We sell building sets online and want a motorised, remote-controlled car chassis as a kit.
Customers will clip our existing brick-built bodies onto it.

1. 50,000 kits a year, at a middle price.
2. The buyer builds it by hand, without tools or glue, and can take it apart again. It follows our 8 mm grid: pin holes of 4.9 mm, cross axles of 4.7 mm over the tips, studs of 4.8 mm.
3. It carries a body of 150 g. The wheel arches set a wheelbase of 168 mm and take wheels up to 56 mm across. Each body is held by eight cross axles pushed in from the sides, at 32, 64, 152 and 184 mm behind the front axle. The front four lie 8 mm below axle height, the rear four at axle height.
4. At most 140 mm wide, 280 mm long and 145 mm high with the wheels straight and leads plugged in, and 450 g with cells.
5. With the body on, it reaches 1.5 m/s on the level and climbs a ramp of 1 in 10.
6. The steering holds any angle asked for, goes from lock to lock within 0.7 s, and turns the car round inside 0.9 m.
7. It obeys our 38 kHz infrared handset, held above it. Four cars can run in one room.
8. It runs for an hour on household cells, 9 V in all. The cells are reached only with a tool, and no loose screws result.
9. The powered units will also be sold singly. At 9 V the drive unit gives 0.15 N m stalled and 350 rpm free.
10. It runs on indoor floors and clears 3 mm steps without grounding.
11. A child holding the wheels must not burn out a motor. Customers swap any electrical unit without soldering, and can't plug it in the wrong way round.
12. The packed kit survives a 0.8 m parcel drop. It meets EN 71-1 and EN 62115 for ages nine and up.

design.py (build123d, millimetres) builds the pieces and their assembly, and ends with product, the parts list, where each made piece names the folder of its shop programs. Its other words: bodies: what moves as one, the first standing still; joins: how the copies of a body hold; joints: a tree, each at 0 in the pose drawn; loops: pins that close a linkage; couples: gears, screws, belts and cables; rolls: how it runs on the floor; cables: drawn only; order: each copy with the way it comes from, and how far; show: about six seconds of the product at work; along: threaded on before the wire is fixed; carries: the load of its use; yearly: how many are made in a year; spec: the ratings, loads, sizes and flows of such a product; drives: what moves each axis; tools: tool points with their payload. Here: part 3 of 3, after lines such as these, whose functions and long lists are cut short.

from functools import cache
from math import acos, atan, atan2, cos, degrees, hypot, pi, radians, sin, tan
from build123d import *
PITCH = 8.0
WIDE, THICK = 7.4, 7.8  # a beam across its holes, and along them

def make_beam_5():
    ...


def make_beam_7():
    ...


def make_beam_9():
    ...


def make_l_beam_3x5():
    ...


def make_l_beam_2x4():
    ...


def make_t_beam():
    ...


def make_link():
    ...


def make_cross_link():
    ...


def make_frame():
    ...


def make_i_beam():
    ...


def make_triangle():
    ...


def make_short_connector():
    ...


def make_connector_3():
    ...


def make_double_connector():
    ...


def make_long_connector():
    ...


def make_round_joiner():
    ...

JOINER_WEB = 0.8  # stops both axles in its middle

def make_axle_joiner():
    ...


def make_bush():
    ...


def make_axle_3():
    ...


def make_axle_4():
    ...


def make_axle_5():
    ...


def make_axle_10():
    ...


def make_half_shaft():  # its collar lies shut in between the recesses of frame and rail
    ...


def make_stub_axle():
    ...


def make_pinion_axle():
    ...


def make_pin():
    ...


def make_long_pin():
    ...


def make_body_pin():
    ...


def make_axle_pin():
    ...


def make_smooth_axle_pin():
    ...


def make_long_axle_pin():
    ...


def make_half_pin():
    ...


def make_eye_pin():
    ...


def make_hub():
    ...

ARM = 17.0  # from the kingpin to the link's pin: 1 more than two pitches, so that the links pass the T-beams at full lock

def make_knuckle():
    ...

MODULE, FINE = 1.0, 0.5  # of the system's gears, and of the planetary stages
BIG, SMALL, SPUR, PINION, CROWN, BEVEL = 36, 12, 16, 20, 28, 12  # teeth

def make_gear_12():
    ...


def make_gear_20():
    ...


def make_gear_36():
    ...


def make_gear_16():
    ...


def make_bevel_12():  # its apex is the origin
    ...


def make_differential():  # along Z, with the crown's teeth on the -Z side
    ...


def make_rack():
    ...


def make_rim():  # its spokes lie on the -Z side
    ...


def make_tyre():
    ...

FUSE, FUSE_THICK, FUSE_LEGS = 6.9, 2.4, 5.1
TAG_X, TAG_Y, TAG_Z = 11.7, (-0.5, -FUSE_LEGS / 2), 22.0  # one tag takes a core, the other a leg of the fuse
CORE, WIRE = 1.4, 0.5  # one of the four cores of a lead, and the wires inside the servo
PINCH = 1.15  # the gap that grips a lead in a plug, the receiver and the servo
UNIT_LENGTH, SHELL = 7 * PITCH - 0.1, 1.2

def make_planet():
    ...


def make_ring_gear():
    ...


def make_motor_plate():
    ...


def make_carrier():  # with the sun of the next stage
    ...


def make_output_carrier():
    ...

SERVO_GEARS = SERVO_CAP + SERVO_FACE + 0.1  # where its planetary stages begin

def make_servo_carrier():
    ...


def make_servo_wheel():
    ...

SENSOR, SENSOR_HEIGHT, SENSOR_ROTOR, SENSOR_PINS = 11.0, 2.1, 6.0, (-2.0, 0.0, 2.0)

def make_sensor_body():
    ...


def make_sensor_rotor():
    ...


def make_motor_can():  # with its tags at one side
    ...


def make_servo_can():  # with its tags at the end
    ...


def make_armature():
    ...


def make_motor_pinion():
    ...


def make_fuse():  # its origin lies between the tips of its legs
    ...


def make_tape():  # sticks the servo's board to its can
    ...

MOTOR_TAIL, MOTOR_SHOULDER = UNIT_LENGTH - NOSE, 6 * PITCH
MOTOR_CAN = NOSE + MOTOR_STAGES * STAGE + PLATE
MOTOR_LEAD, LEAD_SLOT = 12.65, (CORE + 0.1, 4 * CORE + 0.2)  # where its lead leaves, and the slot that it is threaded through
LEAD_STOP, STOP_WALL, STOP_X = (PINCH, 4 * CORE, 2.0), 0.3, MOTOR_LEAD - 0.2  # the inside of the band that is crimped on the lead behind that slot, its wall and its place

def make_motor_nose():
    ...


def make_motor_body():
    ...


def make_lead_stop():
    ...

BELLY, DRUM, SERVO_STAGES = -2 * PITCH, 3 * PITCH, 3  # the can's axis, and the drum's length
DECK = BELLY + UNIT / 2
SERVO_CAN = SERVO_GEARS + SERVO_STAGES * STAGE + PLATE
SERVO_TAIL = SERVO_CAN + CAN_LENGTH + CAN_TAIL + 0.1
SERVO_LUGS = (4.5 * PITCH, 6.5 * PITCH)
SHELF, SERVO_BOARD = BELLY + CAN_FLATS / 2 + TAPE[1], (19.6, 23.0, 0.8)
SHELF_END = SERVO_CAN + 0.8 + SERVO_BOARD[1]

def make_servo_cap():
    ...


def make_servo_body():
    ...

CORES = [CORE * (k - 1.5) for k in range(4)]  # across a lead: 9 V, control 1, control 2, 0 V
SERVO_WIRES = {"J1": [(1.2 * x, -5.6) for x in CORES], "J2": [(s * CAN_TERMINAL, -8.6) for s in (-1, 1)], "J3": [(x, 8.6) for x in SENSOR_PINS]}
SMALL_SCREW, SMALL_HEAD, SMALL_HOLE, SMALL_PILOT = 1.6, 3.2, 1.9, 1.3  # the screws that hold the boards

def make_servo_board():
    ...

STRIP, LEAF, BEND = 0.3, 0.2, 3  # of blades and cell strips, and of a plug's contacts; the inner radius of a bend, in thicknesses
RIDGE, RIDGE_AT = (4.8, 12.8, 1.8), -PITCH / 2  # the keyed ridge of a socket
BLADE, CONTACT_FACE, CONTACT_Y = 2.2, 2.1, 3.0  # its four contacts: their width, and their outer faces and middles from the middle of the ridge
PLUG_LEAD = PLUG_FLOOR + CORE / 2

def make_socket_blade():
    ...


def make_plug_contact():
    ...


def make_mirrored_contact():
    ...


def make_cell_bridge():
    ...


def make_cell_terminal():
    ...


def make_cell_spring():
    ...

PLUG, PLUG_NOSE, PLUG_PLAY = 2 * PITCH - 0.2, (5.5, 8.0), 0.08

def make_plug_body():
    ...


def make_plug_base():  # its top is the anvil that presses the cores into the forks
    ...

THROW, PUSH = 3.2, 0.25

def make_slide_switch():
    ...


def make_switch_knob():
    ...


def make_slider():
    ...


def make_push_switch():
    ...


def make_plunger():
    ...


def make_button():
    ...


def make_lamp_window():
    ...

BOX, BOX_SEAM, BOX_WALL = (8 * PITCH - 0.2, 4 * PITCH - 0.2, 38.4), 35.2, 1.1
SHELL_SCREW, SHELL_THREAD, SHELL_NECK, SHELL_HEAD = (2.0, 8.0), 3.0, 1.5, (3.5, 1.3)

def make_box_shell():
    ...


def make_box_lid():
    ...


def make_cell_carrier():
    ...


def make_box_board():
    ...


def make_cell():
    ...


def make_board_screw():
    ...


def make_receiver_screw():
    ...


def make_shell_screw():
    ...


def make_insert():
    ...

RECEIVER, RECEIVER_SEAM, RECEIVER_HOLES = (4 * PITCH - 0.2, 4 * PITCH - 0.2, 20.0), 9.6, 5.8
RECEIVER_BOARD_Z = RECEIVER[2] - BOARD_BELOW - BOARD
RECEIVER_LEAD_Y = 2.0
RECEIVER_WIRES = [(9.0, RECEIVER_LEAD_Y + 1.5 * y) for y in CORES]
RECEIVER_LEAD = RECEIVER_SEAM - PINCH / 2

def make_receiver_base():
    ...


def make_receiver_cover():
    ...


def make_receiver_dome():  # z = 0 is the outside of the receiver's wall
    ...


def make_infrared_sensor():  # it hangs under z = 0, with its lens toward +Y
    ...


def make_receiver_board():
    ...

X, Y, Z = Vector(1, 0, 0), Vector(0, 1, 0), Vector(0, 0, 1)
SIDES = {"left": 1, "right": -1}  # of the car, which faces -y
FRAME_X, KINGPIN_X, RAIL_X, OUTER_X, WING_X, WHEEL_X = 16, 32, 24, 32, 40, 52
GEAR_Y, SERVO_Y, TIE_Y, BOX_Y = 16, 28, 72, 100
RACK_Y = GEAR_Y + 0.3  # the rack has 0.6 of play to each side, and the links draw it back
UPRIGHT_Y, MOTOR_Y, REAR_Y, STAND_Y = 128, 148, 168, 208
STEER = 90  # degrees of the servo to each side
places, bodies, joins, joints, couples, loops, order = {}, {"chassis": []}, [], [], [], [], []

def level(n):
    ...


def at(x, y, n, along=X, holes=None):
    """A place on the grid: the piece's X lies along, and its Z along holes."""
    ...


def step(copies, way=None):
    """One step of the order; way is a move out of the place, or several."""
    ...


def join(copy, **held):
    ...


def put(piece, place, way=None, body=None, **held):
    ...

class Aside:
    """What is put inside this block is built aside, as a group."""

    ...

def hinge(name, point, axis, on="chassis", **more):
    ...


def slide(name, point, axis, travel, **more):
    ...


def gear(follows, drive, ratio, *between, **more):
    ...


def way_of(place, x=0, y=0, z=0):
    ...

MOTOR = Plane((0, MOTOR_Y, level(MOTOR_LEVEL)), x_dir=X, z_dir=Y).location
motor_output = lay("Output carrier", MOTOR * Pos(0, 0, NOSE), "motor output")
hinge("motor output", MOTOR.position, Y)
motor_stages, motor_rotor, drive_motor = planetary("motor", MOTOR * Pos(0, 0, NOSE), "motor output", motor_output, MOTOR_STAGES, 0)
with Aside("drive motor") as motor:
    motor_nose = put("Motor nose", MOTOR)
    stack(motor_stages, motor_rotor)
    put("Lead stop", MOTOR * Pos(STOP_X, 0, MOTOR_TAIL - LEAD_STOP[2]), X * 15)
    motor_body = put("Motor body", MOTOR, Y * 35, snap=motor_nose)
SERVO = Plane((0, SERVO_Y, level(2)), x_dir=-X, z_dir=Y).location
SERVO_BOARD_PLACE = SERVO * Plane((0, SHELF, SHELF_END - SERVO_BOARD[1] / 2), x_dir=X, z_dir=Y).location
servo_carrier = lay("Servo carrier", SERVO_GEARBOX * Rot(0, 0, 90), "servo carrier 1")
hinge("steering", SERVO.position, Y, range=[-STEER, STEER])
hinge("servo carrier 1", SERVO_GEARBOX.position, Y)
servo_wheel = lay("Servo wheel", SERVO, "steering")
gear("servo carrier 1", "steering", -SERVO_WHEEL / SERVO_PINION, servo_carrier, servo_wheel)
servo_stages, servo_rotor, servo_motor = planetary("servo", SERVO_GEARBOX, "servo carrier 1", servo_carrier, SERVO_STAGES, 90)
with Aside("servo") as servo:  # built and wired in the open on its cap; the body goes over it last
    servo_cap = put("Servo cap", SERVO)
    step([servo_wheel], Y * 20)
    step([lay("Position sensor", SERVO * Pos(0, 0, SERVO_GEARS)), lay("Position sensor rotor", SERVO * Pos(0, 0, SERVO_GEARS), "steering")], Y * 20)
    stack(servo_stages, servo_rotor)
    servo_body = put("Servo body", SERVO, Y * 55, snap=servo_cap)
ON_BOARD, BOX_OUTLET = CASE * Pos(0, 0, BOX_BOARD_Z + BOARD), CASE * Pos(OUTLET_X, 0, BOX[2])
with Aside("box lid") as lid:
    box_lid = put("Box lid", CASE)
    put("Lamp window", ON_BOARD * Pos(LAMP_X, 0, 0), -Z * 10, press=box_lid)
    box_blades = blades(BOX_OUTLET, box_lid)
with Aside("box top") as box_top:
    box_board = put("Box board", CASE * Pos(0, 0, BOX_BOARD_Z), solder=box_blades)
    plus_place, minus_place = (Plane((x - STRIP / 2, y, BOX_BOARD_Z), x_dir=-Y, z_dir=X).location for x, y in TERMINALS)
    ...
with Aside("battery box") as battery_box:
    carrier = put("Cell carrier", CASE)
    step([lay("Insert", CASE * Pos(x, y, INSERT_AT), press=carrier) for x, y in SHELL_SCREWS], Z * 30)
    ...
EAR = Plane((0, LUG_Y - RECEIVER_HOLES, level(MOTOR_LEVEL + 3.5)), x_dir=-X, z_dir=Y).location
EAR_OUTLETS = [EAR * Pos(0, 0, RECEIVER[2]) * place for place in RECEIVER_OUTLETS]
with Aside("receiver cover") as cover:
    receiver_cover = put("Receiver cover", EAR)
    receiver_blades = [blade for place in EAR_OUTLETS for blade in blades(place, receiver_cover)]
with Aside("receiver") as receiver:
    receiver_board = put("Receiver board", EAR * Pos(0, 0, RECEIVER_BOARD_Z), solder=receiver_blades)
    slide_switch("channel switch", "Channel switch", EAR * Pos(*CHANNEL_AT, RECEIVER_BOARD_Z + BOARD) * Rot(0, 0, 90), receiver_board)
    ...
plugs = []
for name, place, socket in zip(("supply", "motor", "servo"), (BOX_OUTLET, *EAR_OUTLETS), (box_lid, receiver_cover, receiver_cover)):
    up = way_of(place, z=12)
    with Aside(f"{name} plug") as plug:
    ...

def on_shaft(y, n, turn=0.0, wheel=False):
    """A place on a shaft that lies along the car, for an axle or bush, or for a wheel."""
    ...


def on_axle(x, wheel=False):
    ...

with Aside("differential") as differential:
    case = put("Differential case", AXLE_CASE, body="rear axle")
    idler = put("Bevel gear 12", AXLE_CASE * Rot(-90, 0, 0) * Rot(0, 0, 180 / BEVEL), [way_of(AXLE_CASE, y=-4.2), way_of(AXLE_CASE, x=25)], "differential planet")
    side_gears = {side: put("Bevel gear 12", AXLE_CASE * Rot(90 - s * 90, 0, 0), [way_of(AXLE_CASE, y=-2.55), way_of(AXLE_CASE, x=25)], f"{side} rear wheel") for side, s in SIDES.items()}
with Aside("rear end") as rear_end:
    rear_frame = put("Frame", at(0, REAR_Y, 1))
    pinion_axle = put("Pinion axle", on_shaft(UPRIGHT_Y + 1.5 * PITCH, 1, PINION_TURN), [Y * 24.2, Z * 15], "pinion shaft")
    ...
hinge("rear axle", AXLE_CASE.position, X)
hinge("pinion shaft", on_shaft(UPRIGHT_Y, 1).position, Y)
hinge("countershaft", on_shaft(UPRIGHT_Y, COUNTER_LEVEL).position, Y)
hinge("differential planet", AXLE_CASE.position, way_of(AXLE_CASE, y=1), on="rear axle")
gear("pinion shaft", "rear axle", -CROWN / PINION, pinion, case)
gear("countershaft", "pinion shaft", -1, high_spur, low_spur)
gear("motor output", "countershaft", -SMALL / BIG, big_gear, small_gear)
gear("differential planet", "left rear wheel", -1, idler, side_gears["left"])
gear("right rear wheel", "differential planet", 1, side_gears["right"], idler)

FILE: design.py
# The front axle and the steering
with Aside("front end") as front_end:
    front_frame = put("Frame", at(0, 0, 0))
    cross_beams = {y: put("Beam 5, grey", at(0, y, 1), Z * 15) for y in (-PITCH, PITCH)}
    beam_pins = {(s, y): put("Long pin", at(s * FRAME_X, y, 1.5, -Z, Y), Z * 25, snap=[beam, front_frame]) for s in SIDES.values() for y, beam in cross_beams.items()}
    rack = put("Rack", at(0, RACK_Y, 1), Z * 15, "rack")
    stub_axles = {}
    for side, s in SIDES.items():
        with Aside(f"{side} knuckle") as group:
            knuckle = put("Knuckle", at(s * KINGPIN_X, ARM / 2, 1, Z, -X), body=f"{side} knuckle")
            stub_axles[side] = put("Stub axle", at(s * (KINGPIN_X - PITCH / 2), 0, 1, X * s), -X * s * 35, f"{side} front wheel")
            put("Bush", at(s * (KINGPIN_X + PITCH), 0, 1, X * s), X * s * 30, f"{side} front wheel", press=stub_axles[side])
            put("T-beam", at(s * FRAME_X, 0, 2, X * s), Z * 20, snap=[knuckle] + [beam_pins[s, y] for y in (-PITCH, PITCH)])
        step([group], Z * 20)
        with Aside(f"{side} link") as group:
            way = Vector(s * (KINGPIN_X - RAIL_X), ARM - RACK_Y).normalized()
            link = put("Link", at(s * RAIL_X, RACK_Y, 2, way, Z * s), body=f"{side} link")
            put("Smooth axle pin", at(s * RAIL_X, RACK_Y, 1.5, -Z, way), -Z * 15, f"{side} link", press=link)  # its lip snaps into the rack, and turns there
            join(link, snap=knuckle)
        step([group], Z * 20)
        hinge(f"{side} knuckle", (s * KINGPIN_X, 0, level(2)), Z)
        hinge(f"{side} link", (s * KINGPIN_X, ARM, level(2)), Z, on=f"{side} knuckle")
        hinge(f"{side} front wheel", (s * KINGPIN_X, 0, level(1)), X, on=f"{side} knuckle")
        hinge(f"{side} rear wheel", (s * FRAME_X, REAR_Y, level(1)), X, on="rear axle")
        loops.append({"between": [f"{side} link", "rack"], "at": [s * RAIL_X, RACK_Y, level(1)], "axis": list(Z)})
    with Aside("servo beam") as servo_beam:
        beam = put("Beam 5, black", at(0, SERVO_Y - PITCH / 2, 1))
        posts = {s: put("Long axle pin", at(s * FRAME_X, SERVO_Y - PITCH / 2, 1.5, -Z), Z * 20, snap=[beam, front_frame]) for s in SIDES.values()}
    with Aside("mounted servo") as mounted_servo:
        step([servo])
        for s in SIDES.values():
            pin = put("Pin", at(s * 1.5 * PITCH, SERVO_Y + PITCH / 2, 2), X * s * 15, snap=servo_cap)
            put("Short connector", at(s * FRAME_X, SERVO_Y - PITCH / 2, 2, Y, X), X * s * 15, snap=pin, press=posts[s])
        step([servo_beam], -Z * 30)
        steering_axle = put("Axle 4, black", on_shaft(GEAR_Y + PITCH / 2, 2), -Y * 30, "steering", press=servo_wheel)
        put("Bush", on_shaft(GEAR_Y + PITCH, 2) * Rot(0, 0, 180), -Y * 30, "steering", press=steering_axle)
        steering_gear = put("Gear 12", on_shaft(GEAR_Y, 2, wheel=True), -Y * 20, "steering", press=steering_axle)
        put("Eye pin", at(0, PITCH, 2, -Z, Y), -Y * 15, snap=cross_beams[PITCH])
    step([mounted_servo], Z * 45)
    # Two pitches under the side pins, this one ties the frame to the servo's belly, so that the front end can't fold up
    put("Long pin", at(0, SERVO_Y - PITCH, 0, Y), [-Y * 16.2, -Z * 15], snap=[front_frame, servo_cap])
RACK_RATIO = -radians(1) * SMALL * MODULE / 2
slide("rack", (0, RACK_Y, level(1)), X, [STEER * RACK_RATIO, -STEER * RACK_RATIO])
gear("rack", "steering", RACK_RATIO, rack, steering_gear)

# Both ends are joined by the rails, from the inside outward
step([front_end])
LUGS = [SERVO_Y + z for z in SERVO_LUGS]
middle_link = put("Cross link", at(0, LUGS[1], 2, -Y, X), Z * 15)
put("Axle 3", at(0, LUGS[1], 2), X * 30, press=middle_link)
tie = put("Axle 5", at(0, TIE_Y, 2), X * 45, press=middle_link)
SEAT_Y = BOX_Y + 1.5 * PITCH
ends, studs = {}, []
for side, s in SIDES.items():
    out = X * s
    put("Bush", at(s * PITCH, TIE_Y, 2, -out), out * 20, press=tie)
    lug_pin = put("Long pin", at(s * 1.5 * PITCH, LUGS[0], 2, out), out * 20, snap=servo_body)
    with Aside(f"{side} hanger") as group:
        connector = put("Connector 3", at(s * FRAME_X, LUGS[1], 2, -Y, out), snap=lug_pin)
        hub = put("Hub", at(s * FRAME_X, LUGS[1], 1, -Y, -X), -Z * 15, press=connector)
    step([group], out * 35)
    rail = put("Beam 7, grey", at(s * FRAME_X, SERVO_Y + 3.5 * PITCH, 0, Y, X), out * 15)
    put("Body pin", at(s * 2.5 * PITCH, SERVO_Y + PITCH / 2, 0, -out), out * 25, snap=[rail, servo_cap])
    pins = [put("Long pin", at(s * 2.5 * PITCH, y, 0, out), out * 20, snap=rail) for y in (TIE_Y, LUGS[1])]
    elbow = put("L-beam 3x5", at(s * RAIL_X, LUGS[0], 0, Y, X), out * 30, snap=[lug_pin, *pins])
    put("Body pin", at(s * 3.5 * PITCH, LUGS[0], 0, -out), out * 25, snap=[elbow, rail])
    pin = put("Pin", at(s * 2.5 * PITCH, LUGS[1], 1), out * 15, snap=hub)
    joiner = put("Round joiner", at(s * 3.5 * PITCH, LUGS[1], 1), out * 15, snap=pin)
    wing_pins = [put("Pin", at(s * 4.5 * PITCH, LUGS[1], 1), out * 15, snap=joiner),
                 put("Long pin", at(s * 3.5 * PITCH, LUGS[1] + PITCH, 0, out), out * 20, snap=elbow)]
    pins.append(put("Long pin", at(s * 2.5 * PITCH, SEAT_Y - 2 * PITCH, 0, out), -out * 20, snap=elbow))
    seat = put("Long connector", at(s * FRAME_X, SEAT_Y, 0, -Y), [-out * 8.2, Z * 20], snap=pins[-1])  # the battery box's seat
    studs += [put("Half pin", at(s * FRAME_X + dx, SEAT_Y, 0.5, -Z), Z * 15, snap=seat) for dx in (-PITCH / 2, PITCH / 2)]
    ends[s] = pins, wing_pins
step([rear_end], Y * 40)
cross_tie = put("Axle 10", at(0, SEAT_Y - PITCH, 0), X * 70)
for side, s in SIDES.items():
    out, (pins, wing_pins), (hub, upper, lower) = X * s, ends[s], ties[s]
    pin = put("Pin", at(s * 2.5 * PITCH, UPRIGHT_Y + PITCH, 1), out * 15, snap=upper)
    rail = put("Beam 9, dark", at(s * RAIL_X, REAR_Y - 2 * PITCH, 1, Y, X), out * 15, snap=pin)
    for y in (REAR_Y - 2 * PITCH, REAR_Y + 2 * PITCH):
        put("Body pin", at(s * 3.5 * PITCH, y, 1, -out), out * 25, snap=[rail, rear_frame])
    pins.append(put("Long pin", at(s * 2.5 * PITCH, UPRIGHT_Y, 0, out), out * 20, snap=hub))
    pin = put("Pin", at(s * 2.5 * PITCH, REAR_Y + 2 * PITCH, 0), out * 15, snap=lower)
    rail = put("Beam 9, black", at(s * RAIL_X, REAR_Y - 2 * PITCH, 0, Y, X), out * 25, snap=[pins[-1], pin])
    pins += [put("Pin", at(s * 3.5 * PITCH, UPRIGHT_Y + dy, 0), out * 15, snap=rail) for dy in (-PITCH, PITCH)]
    put("Beam 9, grey", at(s * OUTER_X, TIE_Y + 4 * PITCH, 0, Y, X), out * 25, snap=[*pins, wing_pins[1]])
    put("L-beam 2x4", at(s * WING_X, LUGS[1], 0, Y, X), out * 15, snap=wing_pins, press=cross_tie)
    body = f"{side} rear wheel"
    joiner = put("Axle joiner", on_axle(s * 4.5 * PITCH), out * 20, body, press=half_shafts[side])
    wheel_axle = put("Axle 3", on_axle(s * (6 * PITCH + JOINER_WEB / 2 - 0.2)), out * 20, body, press=joiner)
    for end, place, axle in (("rear", on_axle(s * WHEEL_X, True), wheel_axle), ("front", at(s * WHEEL_X, 0, 1, Y, out), stub_axles[side])):
        with Aside(f"{side} {end} wheel") as group:
            rim = put("Rim", place, body=f"{side} {end} wheel", press=axle)
            put("Tyre", place, out * 25, f"{side} {end} wheel", snap=rim)
        step([group], out * 25)
step([battery_box], Z * 15)
join(box_shell, press=studs)
for plug, up in plugs:
    step([plug], up)


def mark(place, point, way):
    """A point of a cable on the chassis, and its direction there, both given in a piece's coordinates."""
    return (place * Pos(*point)).position, way_of(place, *way).normalized()


def cable(d, finish, marks):
    return {"d": d, "finish": finish, "through": [["chassis", list(point), list(way)] for point, way in marks]}


def lead(plug, through, mouth, across, tails, roll=0):
    """The four cores of a flat lead: from a plug's contacts through points to the mouth of a unit, where tails go on to their pads.
    It turns over by roll on its way, and back."""
    nose, out = mark(plug, (-PLUG / 2 - PLUG_NOSE[0] - 1, 0, PLUG_LEAD), (-1, 0, 0))
    path = Spline(nose, *through, mouth[0], tangents=(out, mouth[1]), tangent_scalars=(1, 1))
    count, side, stations = round(path.length / 4), way_of(plug, y=1), []
    for k in range(count + 1):
        way = path % (k / count)
        side = (side - way * side.dot(way)).normalized()
        stations.append((path @ (k / count), way, side))
    twist = side.get_signed_angle(across, way)
    turns = [twist * k / count + roll * sin(pi * min(1, 1.2 * k / count)) for k in range(count + 1)]
    cores = []
    for y, tail in zip(CORES, tails):
        ends = [(RIDGE_AT - CONTACT_FACE + 2 * LEAF, y)]  # the outer cores end in the near forks; the inner ones pass between these and spread to the far ones
        if abs(y) < CORE:
            ends = [(RIDGE_AT + CONTACT_FACE + LEAF, 3 * y), (RIDGE_AT - CONTACT_FACE + LEAF, y)]
        start = [mark(plug, (*end, PLUG_LEAD), (-1, 0, 0)) for end in ends]
        run = [(point + side.rotate(Axis((0, 0, 0), way), turn) * y, way) for turn, (point, way, side) in zip(turns, stations)]
        cores.append(cable(CORE, "black rubber", [*start, *run, *tail]))
    return cores


SUPPLY_TAILS = [[mark(EAR, (x + 4.6, (y + RECEIVER_LEAD_Y + core) / 2, RECEIVER_LEAD), (-1, core / 8, 0)), mark(EAR, (x, y, RECEIVER_BOARD_Z), (0, 0, 1))]
                for core, (x, y) in zip(CORES, RECEIVER_WIRES)]
# In the motor the outer cores end blind, one inner core on a tag and the other on the fuse's free leg
MOTOR_ENDS = [(STOP_X, CORES[0], MOTOR_TAIL - LEAD_STOP[2] - 0.2), (TAG_X, TAG_Y[0], MOTOR_CAN + TAG_Z + 0.3), (TAG_X, FUSE_LEGS / 2, MOTOR_CAN + TAG_Z), (STOP_X, CORES[3], MOTOR_TAIL - LEAD_STOP[2] - 0.2)]
MOTOR_TAILS = [[mark(MOTOR, end, (0, 0, -1))] for end in MOTOR_ENDS]
SERVO_TAILS = [[mark(SERVO, (core, BELLY + 4.7, SERVO_TAIL + 0.1), (0, 1.4, -1)), mark(SERVO, (core, SHELF + SERVO_BOARD[2] + PINCH / 2, SHELF_END - 0.2), (0, 0, -1)),
                mark(SERVO_BOARD_PLACE, (x, y, SERVO_BOARD[2] + CORE / 2), (0, 1, 0))] for core, (x, y) in zip(CORES, SERVO_WIRES["J1"])]
MOTOR_WIRES = [[mark(SERVO_BOARD_PLACE, (x, y, SERVO_BOARD[2] + WIRE / 2), (0, -1, 0)), mark(SERVO, (x, SHELF + 1.1, SHELF_END - 0.2), (0, 0, 1)),
                mark(SERVO, (x, SHELF - 1.2, SHELF_END + 2), (0, -1, 0)), mark(SERVO, (x, BELLY + 1, SHELF_END + 2), (0, -1, 0))] for x, y in SERVO_WIRES["J2"]]
SENSOR_WIRES = [[mark(SERVO, (x, SENSOR / 2 + 0.7, SERVO_GEARS + SENSOR_HEIGHT), (0, 0, 1)), mark(SERVO, (x, 2, DRUM - 5.5), (0, -1, 0)),
                 mark(SERVO, (x, -2.5, DRUM - 5.5), (0, -1, 0)), mark(SERVO, (x, DECK - 1.35, DRUM - 2.5), (0, 0, 1)), mark(SERVO, (x, DECK - 1.35, SERVO_CAN - 0.5), (0, 0, 1)),
                 mark(SERVO_BOARD_PLACE, (x, y, SERVO_BOARD[2] + WIRE / 2), (0, -1, -0.4))] for x, y in SERVO_WIRES["J3"]]
cables = [
    *lead(BOX_OUTLET, [(-41, 99.6, 64.25), (-48.5, 98.5, 69.25), (-45.5, 105, 77.25), (-39, 117, 82.25), (-36, 129, 91.25), (-37, 148, 102.25), (-38, 176, 105.25), (-32, 198, 99.25)],
          mark(EAR, (RECEIVER[0] / 2 + 1, RECEIVER_LEAD_Y, RECEIVER_LEAD), (-1, 0, 0)), Z, SUPPLY_TAILS),
    *lead(EAR_OUTLETS[0], [(11, 218.3, 125.25), (22, 217.8, 127.25), (32, 214, 109.25), (34, 212, 86.25), (33, 213, 74.25), (27, 216, 66.25), (18, 213, 65.75)],
          mark(MOTOR, (MOTOR_LEAD, 0, MOTOR_SHOULDER + 5), (0, 0, -1)), way_of(MOTOR, y=1), [[mark(MOTOR, (STOP_X, y, MOTOR_TAIL - LEAD_STOP[2] + 0.5), (0, 0, -1)), *tail] for y, tail in zip(CORES, MOTOR_TAILS)]),
    *lead(EAR_OUTLETS[1], [(-8, 214.8, 125.25), (-8, 203, 129.25), (-8.5, 192, 120.25), (-11, 187, 97.25), (-17, 177, 80.25), (-21, 169, 66.25), (-24, 158, 56.25), (-25, 148, 49.25), (-26, 136, 43.25), (-20, 126.5, 40.25),
                           (-10, 127, 35.25), (-8, 128, 23.25), (-7.8, 124.2, 12.05), (-3, 108, 11.75), (0, 95, 15.25)],
          mark(SERVO, (0, BELLY + 1.6, UNIT_LENGTH + 3), (0, 0.3, -1)), way_of(SERVO, x=1), SERVO_TAILS, 80),
    *[cable(WIRE, finish, marks) for finish, marks in zip(("red rubber", "black rubber"), MOTOR_WIRES)],
    *[cable(WIRE, finish, marks) for finish, marks in zip(("red rubber", "white rubber", "black rubber"), SENSOR_WIRES)],
]


def copies(piece, shape):
    return [shape.moved(place) for place in places[piece]]


if __name__ == "__main__":
    assembly = Compound(children=[
        *copies("Frame", make_frame()),  # Frame
        *copies("I-beam", make_i_beam()),  # I-beam
        *copies("Beam 9, dark", make_beam_9()),  # Beam 9, dark
        *copies("Beam 9, black", make_beam_9()),  # Beam 9, black
        *copies("Beam 9, grey", make_beam_9()),  # Beam 9, grey
        *copies("Beam 7, grey", make_beam_7()),  # Beam 7, grey
        *copies("Beam 7, black", make_beam_7()),  # Beam 7, black
        *copies("Beam 5, grey", make_beam_5()),  # Beam 5, grey
        *copies("Beam 5, black", make_beam_5()),  # Beam 5, black
        *copies("L-beam 3x5", make_l_beam_3x5()),  # L-beam 3x5
        *copies("L-beam 2x4", make_l_beam_2x4()),  # L-beam 2x4

        *copies("T-beam", make_t_beam()),  # T-beam
        *copies("Triangle", make_triangle()),  # Triangle
        *copies("Link", make_link()),  # Link
        *copies("Cross link", make_cross_link()),  # Cross link
        *copies("Short connector", make_short_connector()),  # Short connector
        *copies("Connector 3", make_connector_3()),  # Connector 3
        *copies("Double connector", make_double_connector()),  # Double connector
        *copies("Long connector", make_long_connector()),  # Long connector
        *copies("Round joiner", make_round_joiner()),  # Round joiner
        *copies("Axle joiner", make_axle_joiner()),  # Axle joiner
        *copies("Bush", make_bush()),  # Bush
        *copies("Knuckle", make_knuckle()),  # Knuckle
        *copies("Hub", make_hub()),  # Hub
        *copies("Pin", make_pin()),  # Pin
        *copies("Long pin", make_long_pin()),  # Long pin
        *copies("Body pin", make_body_pin()),  # Body pin
        *copies("Axle pin", make_axle_pin()),  # Axle pin
        *copies("Smooth axle pin", make_smooth_axle_pin()),  # Smooth axle pin
        *copies("Long axle pin", make_long_axle_pin()),  # Long axle pin
        *copies("Half pin", make_half_pin()),  # Half pin
        *copies("Eye pin", make_eye_pin()),  # Eye pin
        *copies("Axle 3", make_axle_3()),  # Axle 3
        *copies("Axle 4, black", make_axle_4()),  # Axle 4, black
        *copies("Axle 4, grey", make_half_shaft()),  # Axle 4, grey
        *copies("Axle 5", make_axle_5()),  # Axle 5
        *copies("Axle 10", make_axle_10()),  # Axle 10
        *copies("Stub axle", make_stub_axle()),  # Stub axle
        *copies("Pinion axle", make_pinion_axle()),  # Pinion axle
        *copies("Gear 36", make_gear_36()),  # Gear 36
        *copies("Gear 20", make_gear_20()),  # Gear 20
        *copies("Gear 16", make_gear_16()),  # Gear 16
        *copies("Gear 12", make_gear_12()),  # Gear 12
        *copies("Bevel gear 12", make_bevel_12()),  # Bevel gear 12
        *copies("Differential case", make_differential()),  # Differential case
        *copies("Rack", make_rack()),  # Rack
        *copies("Rim", make_rim()),  # Rim
        *copies("Tyre", make_tyre()),  # Tyre
        *copies("Motor nose", make_motor_nose()),  # Motor nose
        *copies("Motor body", make_motor_body()),  # Motor body
        *copies("Output carrier", make_output_carrier()),  # Output carrier
        *copies("Planet carrier", make_carrier()),  # Planet carrier
        *copies("Planet", make_planet()),  # Planet
        *copies("Ring gear", make_ring_gear()),  # Ring gear
        *copies("Motor plate", make_motor_plate()),  # Motor plate
        *copies("Motor pinion", make_motor_pinion()),  # Motor pinion
        *copies("Servo cap", make_servo_cap()),  # Servo cap
        *copies("Servo body", make_servo_body()),  # Servo body
        *copies("Servo carrier", make_servo_carrier()),  # Servo carrier
        *copies("Servo wheel", make_servo_wheel()),  # Servo wheel
        *copies("Servo board", make_servo_board()),  # Servo board
        *copies("Box shell", make_box_shell()),  # Box shell
        *copies("Box lid", make_box_lid()),  # Box lid
        *copies("Cell carrier", make_cell_carrier()),  # Cell carrier
        *copies("Box board", make_box_board()),  # Box board
        *copies("Button", make_button()),  # Button
        *copies("Slider", make_slider()),  # Slider
        *copies("Lamp window", make_lamp_window()),  # Lamp window
        *copies("Cell bridge", make_cell_bridge()),  # Cell bridge
        *copies("Cell terminal", make_cell_terminal()),  # Cell terminal
        *copies("Cell spring", make_cell_spring()),  # Cell spring
        *copies("Socket blade", make_socket_blade()),  # Socket blade
        *copies("Plug contact", make_plug_contact()),  # Plug contact
        *copies("Plug contact, mirrored", make_mirrored_contact()),  # Plug contact, mirrored
        *copies("Plug body", make_plug_body()),  # Plug body
        *copies("Plug base", make_plug_base()),  # Plug base
        *copies("Receiver base", make_receiver_base()),  # Receiver base
        *copies("Receiver cover", make_receiver_cover()),  # Receiver cover
        *copies("Infrared window", make_receiver_dome()),  # Infrared window
        *copies("Receiver board", make_receiver_board()),  # Receiver board
        *copies("Motor can", make_motor_can()),  # Motor can
        *copies("Motor armature", make_armature()),  # Motor armature
        *copies("Servo can", make_servo_can()),  # Servo can
        *copies("Servo armature", make_armature()),  # Servo armature
        *copies("Resettable fuse", make_fuse()),  # Resettable fuse
        *copies("Insulating tape", make_tape()),  # Insulating tape
        *copies("Lead stop", make_lead_stop()),  # Lead stop
        *copies("Infrared sensor", make_infrared_sensor()),  # Infrared sensor
        *copies("Position sensor", make_sensor_body()),  # Position sensor
        *copies("Position sensor rotor", make_sensor_rotor()),  # Position sensor rotor
        *copies("Reversing switch", make_slide_switch()),  # Reversing switch
        *copies("Reversing switch knob", make_switch_knob()),  # Reversing switch knob
        *copies("Channel switch", make_slide_switch()),  # Channel switch
        *copies("Channel switch knob", make_switch_knob()),  # Channel switch knob
        *copies("Power switch", make_push_switch()),  # Power switch
        *copies("Power switch plunger", make_plunger()),  # Power switch plunger
        *copies("Cell", make_cell()),  # Cell
        *copies("Board screw", make_board_screw()),  # Board screw
        *copies("Shell screw", make_shell_screw()),  # Shell screw
        *copies("Insert", make_insert()),  # Insert
        *copies("Receiver screw", make_receiver_screw()),  # Receiver screw
    ])

ABS, ACETAL, NYLON, FILLED_NYLON, PC, TPE, BRONZE = "ABS", "acetal (POM)", "PA6", "PA6-GF30", "PC", "TPE", "phosphor bronze"
GREY, DARK, BLACK, WHITE = "#a3a5a6 plastic", "#5b5e5c plastic", "#17181a plastic", "#f2eee6 plastic"
RED, BLUE, TAN, ORANGE, GREEN = "#c81428 plastic", "#1f5fb0 plastic", "#dcbf8a plastic", "#f07818 plastic", "#0c8a50 plastic"
RUBBER, SMOKE, MASK = "black rubber", "#3a302c plastic", "green plastic"
CAN_MOTOR = "brushed DC can motor, size 130, 9 V, 8500 rpm, 1.3 A and 11 mN m stalled, with knurled shaft and suppression capacitor"
SERVO_MOTOR = "brushed DC can motor, size 130, 9 V, 8500 rpm, 0.6 A and 5 mN m stalled, with knurled shaft and suppression capacitor"
POSITION_SENSOR = "rotary position sensor, potentiometer 10k, 11 mm, hollow D shaft 4 mm"
REVERSING_SWITCH = "slide switch, two poles, two throws, 12 V 1 A, with detents"
CHANNEL_SWITCH = "slide switch, four coded positions, with detents"
POWER_SWITCH = "tactile switch 5.2 x 5.2 x 1.5 mm, 0.25 travel, 12 V 50 mA, with return spring"


def made(folder, material, finish, **more):
    return {"folder": folder, "material": material, "finish": finish, **more}


def plastics_screw(length):
    return {"bought": f"thread-forming screw for plastics {SMALL_SCREW} x {length}, pan head, blunt end", "finish": "zinc steel", "material": "steel",
            "threads": [{"male": True, "d": SMALL_SCREW, "pitch": -0.64, "from": [0, 0, 0], "to": [0, 0, -length]}]}


product = {
    "name": "Brick-built remote-controlled toy car chassis",
    "yearly": 50000,
    "pieces": {
        "Frame": made("frame", ABS, GREY),
        "I-beam": made("i_beam", ABS, GREY),
        "Beam 9, dark": made("beam_9", ABS, DARK),
        "Beam 9, black": made("beam_9", ABS, BLACK),
        "Beam 9, grey": made("beam_9", ABS, GREY),
        "Beam 7, grey": made("beam_7", ABS, GREY),
        "Beam 7, black": made("beam_7", ABS, BLACK),
        "Beam 5, grey": made("beam_5", ABS, GREY),
        "Beam 5, black": made("beam_5", ABS, BLACK),
        "L-beam 3x5": made("l_beam_3x5", ABS, BLACK),
        "L-beam 2x4": made("l_beam_2x4", ABS, WHITE),
        "T-beam": made("t_beam", ABS, GREY),
        "Triangle": made("triangle", ABS, GREY),
        "Link": made("link", ABS, GREY),
        "Cross link": made("cross_link", ABS, GREY),
        "Short connector": made("short_connector", ABS, GREY),
        "Connector 3": made("connector_3", ABS, DARK),
        "Double connector": made("double_connector", ABS, GREY),
        "Long connector": made("long_connector", ABS, BLACK),
        "Round joiner": made("round_joiner", ABS, GREY),
        "Axle joiner": made("axle_joiner", ACETAL, BLACK),
        "Bush": made("bush", ACETAL, GREY),
        "Knuckle": made("knuckle", ACETAL, GREY),
        "Hub": made("hub", ACETAL, DARK),
        "Pin": made("pin", ACETAL, BLACK),
        "Long pin": made("long_pin", ACETAL, BLUE),
        "Body pin": made("body_pin", ACETAL, RED),
        "Axle pin": made("axle_pin", ACETAL, BLUE),
        "Smooth axle pin": made("smooth_axle_pin", ACETAL, TAN),
        "Long axle pin": made("long_axle_pin", ACETAL, DARK),
        "Half pin": made("half_pin", ACETAL, GREY),
        "Eye pin": made("eye_pin", ACETAL, BLACK),
        "Axle 3": made("axle_3", ACETAL, GREY),
        "Axle 4, black": made("axle_4", ACETAL, BLACK),
        "Axle 4, grey": made("half_shaft", ACETAL, GREY),
        "Axle 5": made("axle_5", ACETAL, GREY),
        "Axle 10": made("axle_10", ACETAL, BLACK),
        "Stub axle": made("stub_axle", ACETAL, DARK),
        "Pinion axle": made("pinion_axle", ACETAL, TAN),
        "Gear 36": made("gear_36", ACETAL, BLACK),
        "Gear 20": made("gear_20", ACETAL, TAN),
        "Gear 16": made("gear_16", ACETAL, GREY),
        "Gear 12": made("gear_12", NYLON, BLACK),
        "Bevel gear 12": made("bevel_12", ACETAL, TAN),
        "Differential case": made("differential", NYLON, DARK),
        "Rack": made("rack", ABS, BLACK),
        "Rim": made("rim", ABS, GREY),
        "Tyre": made("tyre", TPE, RUBBER),
        "Motor nose": made("motor_nose", ABS, DARK),
        "Motor body": made("motor_body", ABS, GREY),
        "Output carrier": made("output_carrier", ACETAL, ORANGE),
        "Planet carrier": made("carrier", ACETAL, WHITE),
        "Planet": made("planet", NYLON, WHITE),
        "Ring gear": made("ring_gear", ACETAL, WHITE),
        "Motor plate": made("motor_plate", ACETAL, WHITE),
        "Motor pinion": made("motor_pinion", "brass C360", "brass"),
        "Servo cap": made("servo_cap", ABS, DARK),
        "Servo body": made("servo_body", ABS, GREY),
        "Servo carrier": made("servo_carrier", ACETAL, WHITE),
        "Servo wheel": made("servo_wheel", FILLED_NYLON, ORANGE),
        "Servo board": made("servo_board", "FR4", MASK),
        "Box shell": made("box_shell", ABS, DARK),
        "Box lid": made("box_lid", ABS, GREY),
        "Cell carrier": made("cell_carrier", ABS, GREY),
        "Box board": made("box_board", "FR4", MASK),
        "Button": made("button", ABS, GREEN),
        "Slider": made("slider", ACETAL, ORANGE),
        "Lamp window": made("lamp_window", PC, SMOKE),
        "Cell bridge": made("cell_bridge", BRONZE, "nickel", flexible=True),
        "Cell terminal": made("cell_terminal", BRONZE, "nickel"),
        "Cell spring": made("cell_spring", "spring steel", "nickel"),
        "Socket blade": made("socket_blade", BRONZE, "nickel"),
        "Plug contact": made("plug_contact", BRONZE, "nickel", flexible=True),
        "Plug contact, mirrored": made("mirrored_contact", BRONZE, "nickel", flexible=True),
        "Plug body": made("plug_body", ABS, DARK),
        "Plug base": made("plug_base", ACETAL, DARK),
        "Receiver base": made("receiver_base", ABS, DARK),
        "Receiver cover": made("receiver_cover", ABS, GREY),
        "Infrared window": made("receiver_dome", PC, SMOKE),
        "Receiver board": made("receiver_board", "FR4", MASK),
        "Motor can": {"bought": CAN_MOTOR, "finish": "zinc steel", "material": "steel", "grams": 17},
        "Motor armature": {"bought": CAN_MOTOR, "finish": "steel", "material": "steel", "grams": 0.8},
        "Servo can": {"bought": SERVO_MOTOR, "finish": "zinc steel", "material": "steel", "grams": 17},
        "Servo armature": {"bought": SERVO_MOTOR, "finish": "steel", "material": "steel", "grams": 0.8},
        "Resettable fuse": {"bought": "resettable PTC fuse 16 V 0.4 A, trips at twice that, radial, 6.9 mm", "finish": "#d8a020 plastic", "grams": 0.3},
        "Insulating tape": {"bought": "polyester insulating tape, adhesive on both sides, 0.2 x 13 x 23", "finish": "yellow plastic", "material": "PET", "grams": 0.08},
        "Lead stop": {"bought": "strain relief crimp band for flat cable 5.6 x 1.4", "finish": "brass", "material": "brass", "grams": 0.07},
        "Infrared sensor": {"bought": "infrared receiver module TSOP38238, 38 kHz, 5 V", "finish": BLACK, "grams": 0.2},
        "Position sensor": {"bought": POSITION_SENSOR, "finish": BLACK, "grams": 0.3},
        "Position sensor rotor": {"bought": POSITION_SENSOR, "finish": WHITE, "grams": 0.1},
        "Reversing switch": {"bought": REVERSING_SWITCH, "finish": BLACK, "grams": 0.3},
        "Reversing switch knob": {"bought": REVERSING_SWITCH, "finish": BLACK, "grams": 0.02},
        "Channel switch": {"bought": CHANNEL_SWITCH, "finish": BLACK, "grams": 0.3},
        "Channel switch knob": {"bought": CHANNEL_SWITCH, "finish": BLACK, "grams": 0.02},
        "Power switch": {"bought": POWER_SWITCH, "finish": "steel", "grams": 0.1},
        "Power switch plunger": {"bought": POWER_SWITCH, "finish": BLACK, "grams": 0.01},
        "Cell": {"bought": "CELL AAA", "grams": 11.5},
        "Board screw": plastics_screw(6),
        "Shell screw": {"bought": "captive pan head screw M2 x 8, thread 3 long, neck 1.5", "finish": "zinc steel", "material": "steel",
                        "threads": [{"male": True, "d": SHELL_SCREW[0], "pitch": 0.4, "from": [0, 0, SHELL_THREAD - SHELL_SCREW[1]], "to": [0, 0, -SHELL_SCREW[1]]}]},
        "Insert": {"bought": "INSERT M2x4"},
        "Receiver screw": plastics_screw(16),
    },
    "bodies": bodies,
    # "press" on axles, studs and the ribs of a pin is the system's friction fit, made and undone by hand; a tyre's "snap" is its stretch over the rim's lips
    "joins": joins,
    "joints": joints,
    "couples": couples,
    "loops": loops,
    # "rear axle" is the differential's case, which the rear wheels follow on a straight run
    "rolls": {"along": [0, -1, 0], "driven_by": "rear axle",
              "wheels": [["rear axle", "Tyre-1"], ["left front wheel", "Tyre-2"], ["rear axle", "Tyre-3"], ["right front wheel", "Tyre-4"]]},
    # The motor gives 0.18 N m stalled and 390 rpm free at its output, and the gears raise its speed 2.14 times. The servo's gears lower its motor's speed 131 times.
    # Both motors' figures are estimates, and hold at 9 V on their tags; AAA cells sag to about 70% of that in a stall, and the fuses allow 70% of "rated" for good.
    "drives": [{"joint": "rear axle", "by": drive_motor, "rated": 0.028, "peak": 0.075, "speed": 5000},
               {"joint": "steering", "by": servo_motor, "rated": 0.15, "peak": 0.4, "speed": 350}],
    # Supply: six AAA cells give 9 V, 0.8 A for good and 1.3 A with both motors stalled, through the box's 3 A diode, fuse and MOSFET, and its plug and lead, to the receiver.
    # The green button turns the MOSFET on and off through a flip-flop on a buffered rail. The orange slider reverses the box's control cores, which the receiver doesn't use.
    # Receiver: a regulator makes 5 V, 20 mA for its controller and infrared sensor; a DRV8833 (1.5 A a bridge) drives the control cores of both sockets.
    # Its bulk capacitor takes the current that the motors' windings give back, which the box's diode keeps from the cells.
    # Drive motor: bridge A, through the inner cores of its lead and a fuse beside its can that trips at 0.8 A; it stalls at 0.9 A on the cells.
    # Servo: 9 V on the outer cores of its lead, and its command from bridge B on the inner ones; its board makes 5 V, reads the position sensor by three wires,
    # and a DRV8837 (1.8 A) drives its can motor by two, behind a fuse that trips at 0.4 A; it stalls at 0.47 A on the cells.
    # A lead is one flat ribbon, drawn as its four cores; the programs of the two controllers are not part of this design
    "cables": cables,
    # Leads are threaded through the bodies of motor and servo and soldered before these are closed; a plug's base presses its lead into the forks; cells go in against their springs
    "order": order,
    "tools": [{"on": box_lid, "at": [0, BOX_Y, level(0) + THICK / 2 + BOX[2]], "payload_kg": 0.15}],
    "carries": [{"on": [f"Body pin-{k + 1}" for k in range(len(places["Body pin"]))], "newtons": 1.5}],
    "show": [{"move": {"power button": PUSH}, "seconds": 0.3},
             {"move": {"power button": 0}, "light": True, "seconds": 0.3},
             {"move": {"rear axle": 360}, "seconds": 1.2},
             {"move": {"rear axle": 540, "steering": STEER, "left rear wheel": -30}, "seconds": 1.2},
             {"move": {"rear axle": 720, "steering": -STEER, "left rear wheel": 0}, "seconds": 1.5},
             {"move": {"rear axle": 0, "steering": 0}, "seconds": 2}],
    "spec": {"grams": 400, "size": [124, 250, None], "volts": 9, "watts": 3, "run_hours": 1},  # mass with cells, running power and hours are estimates
}
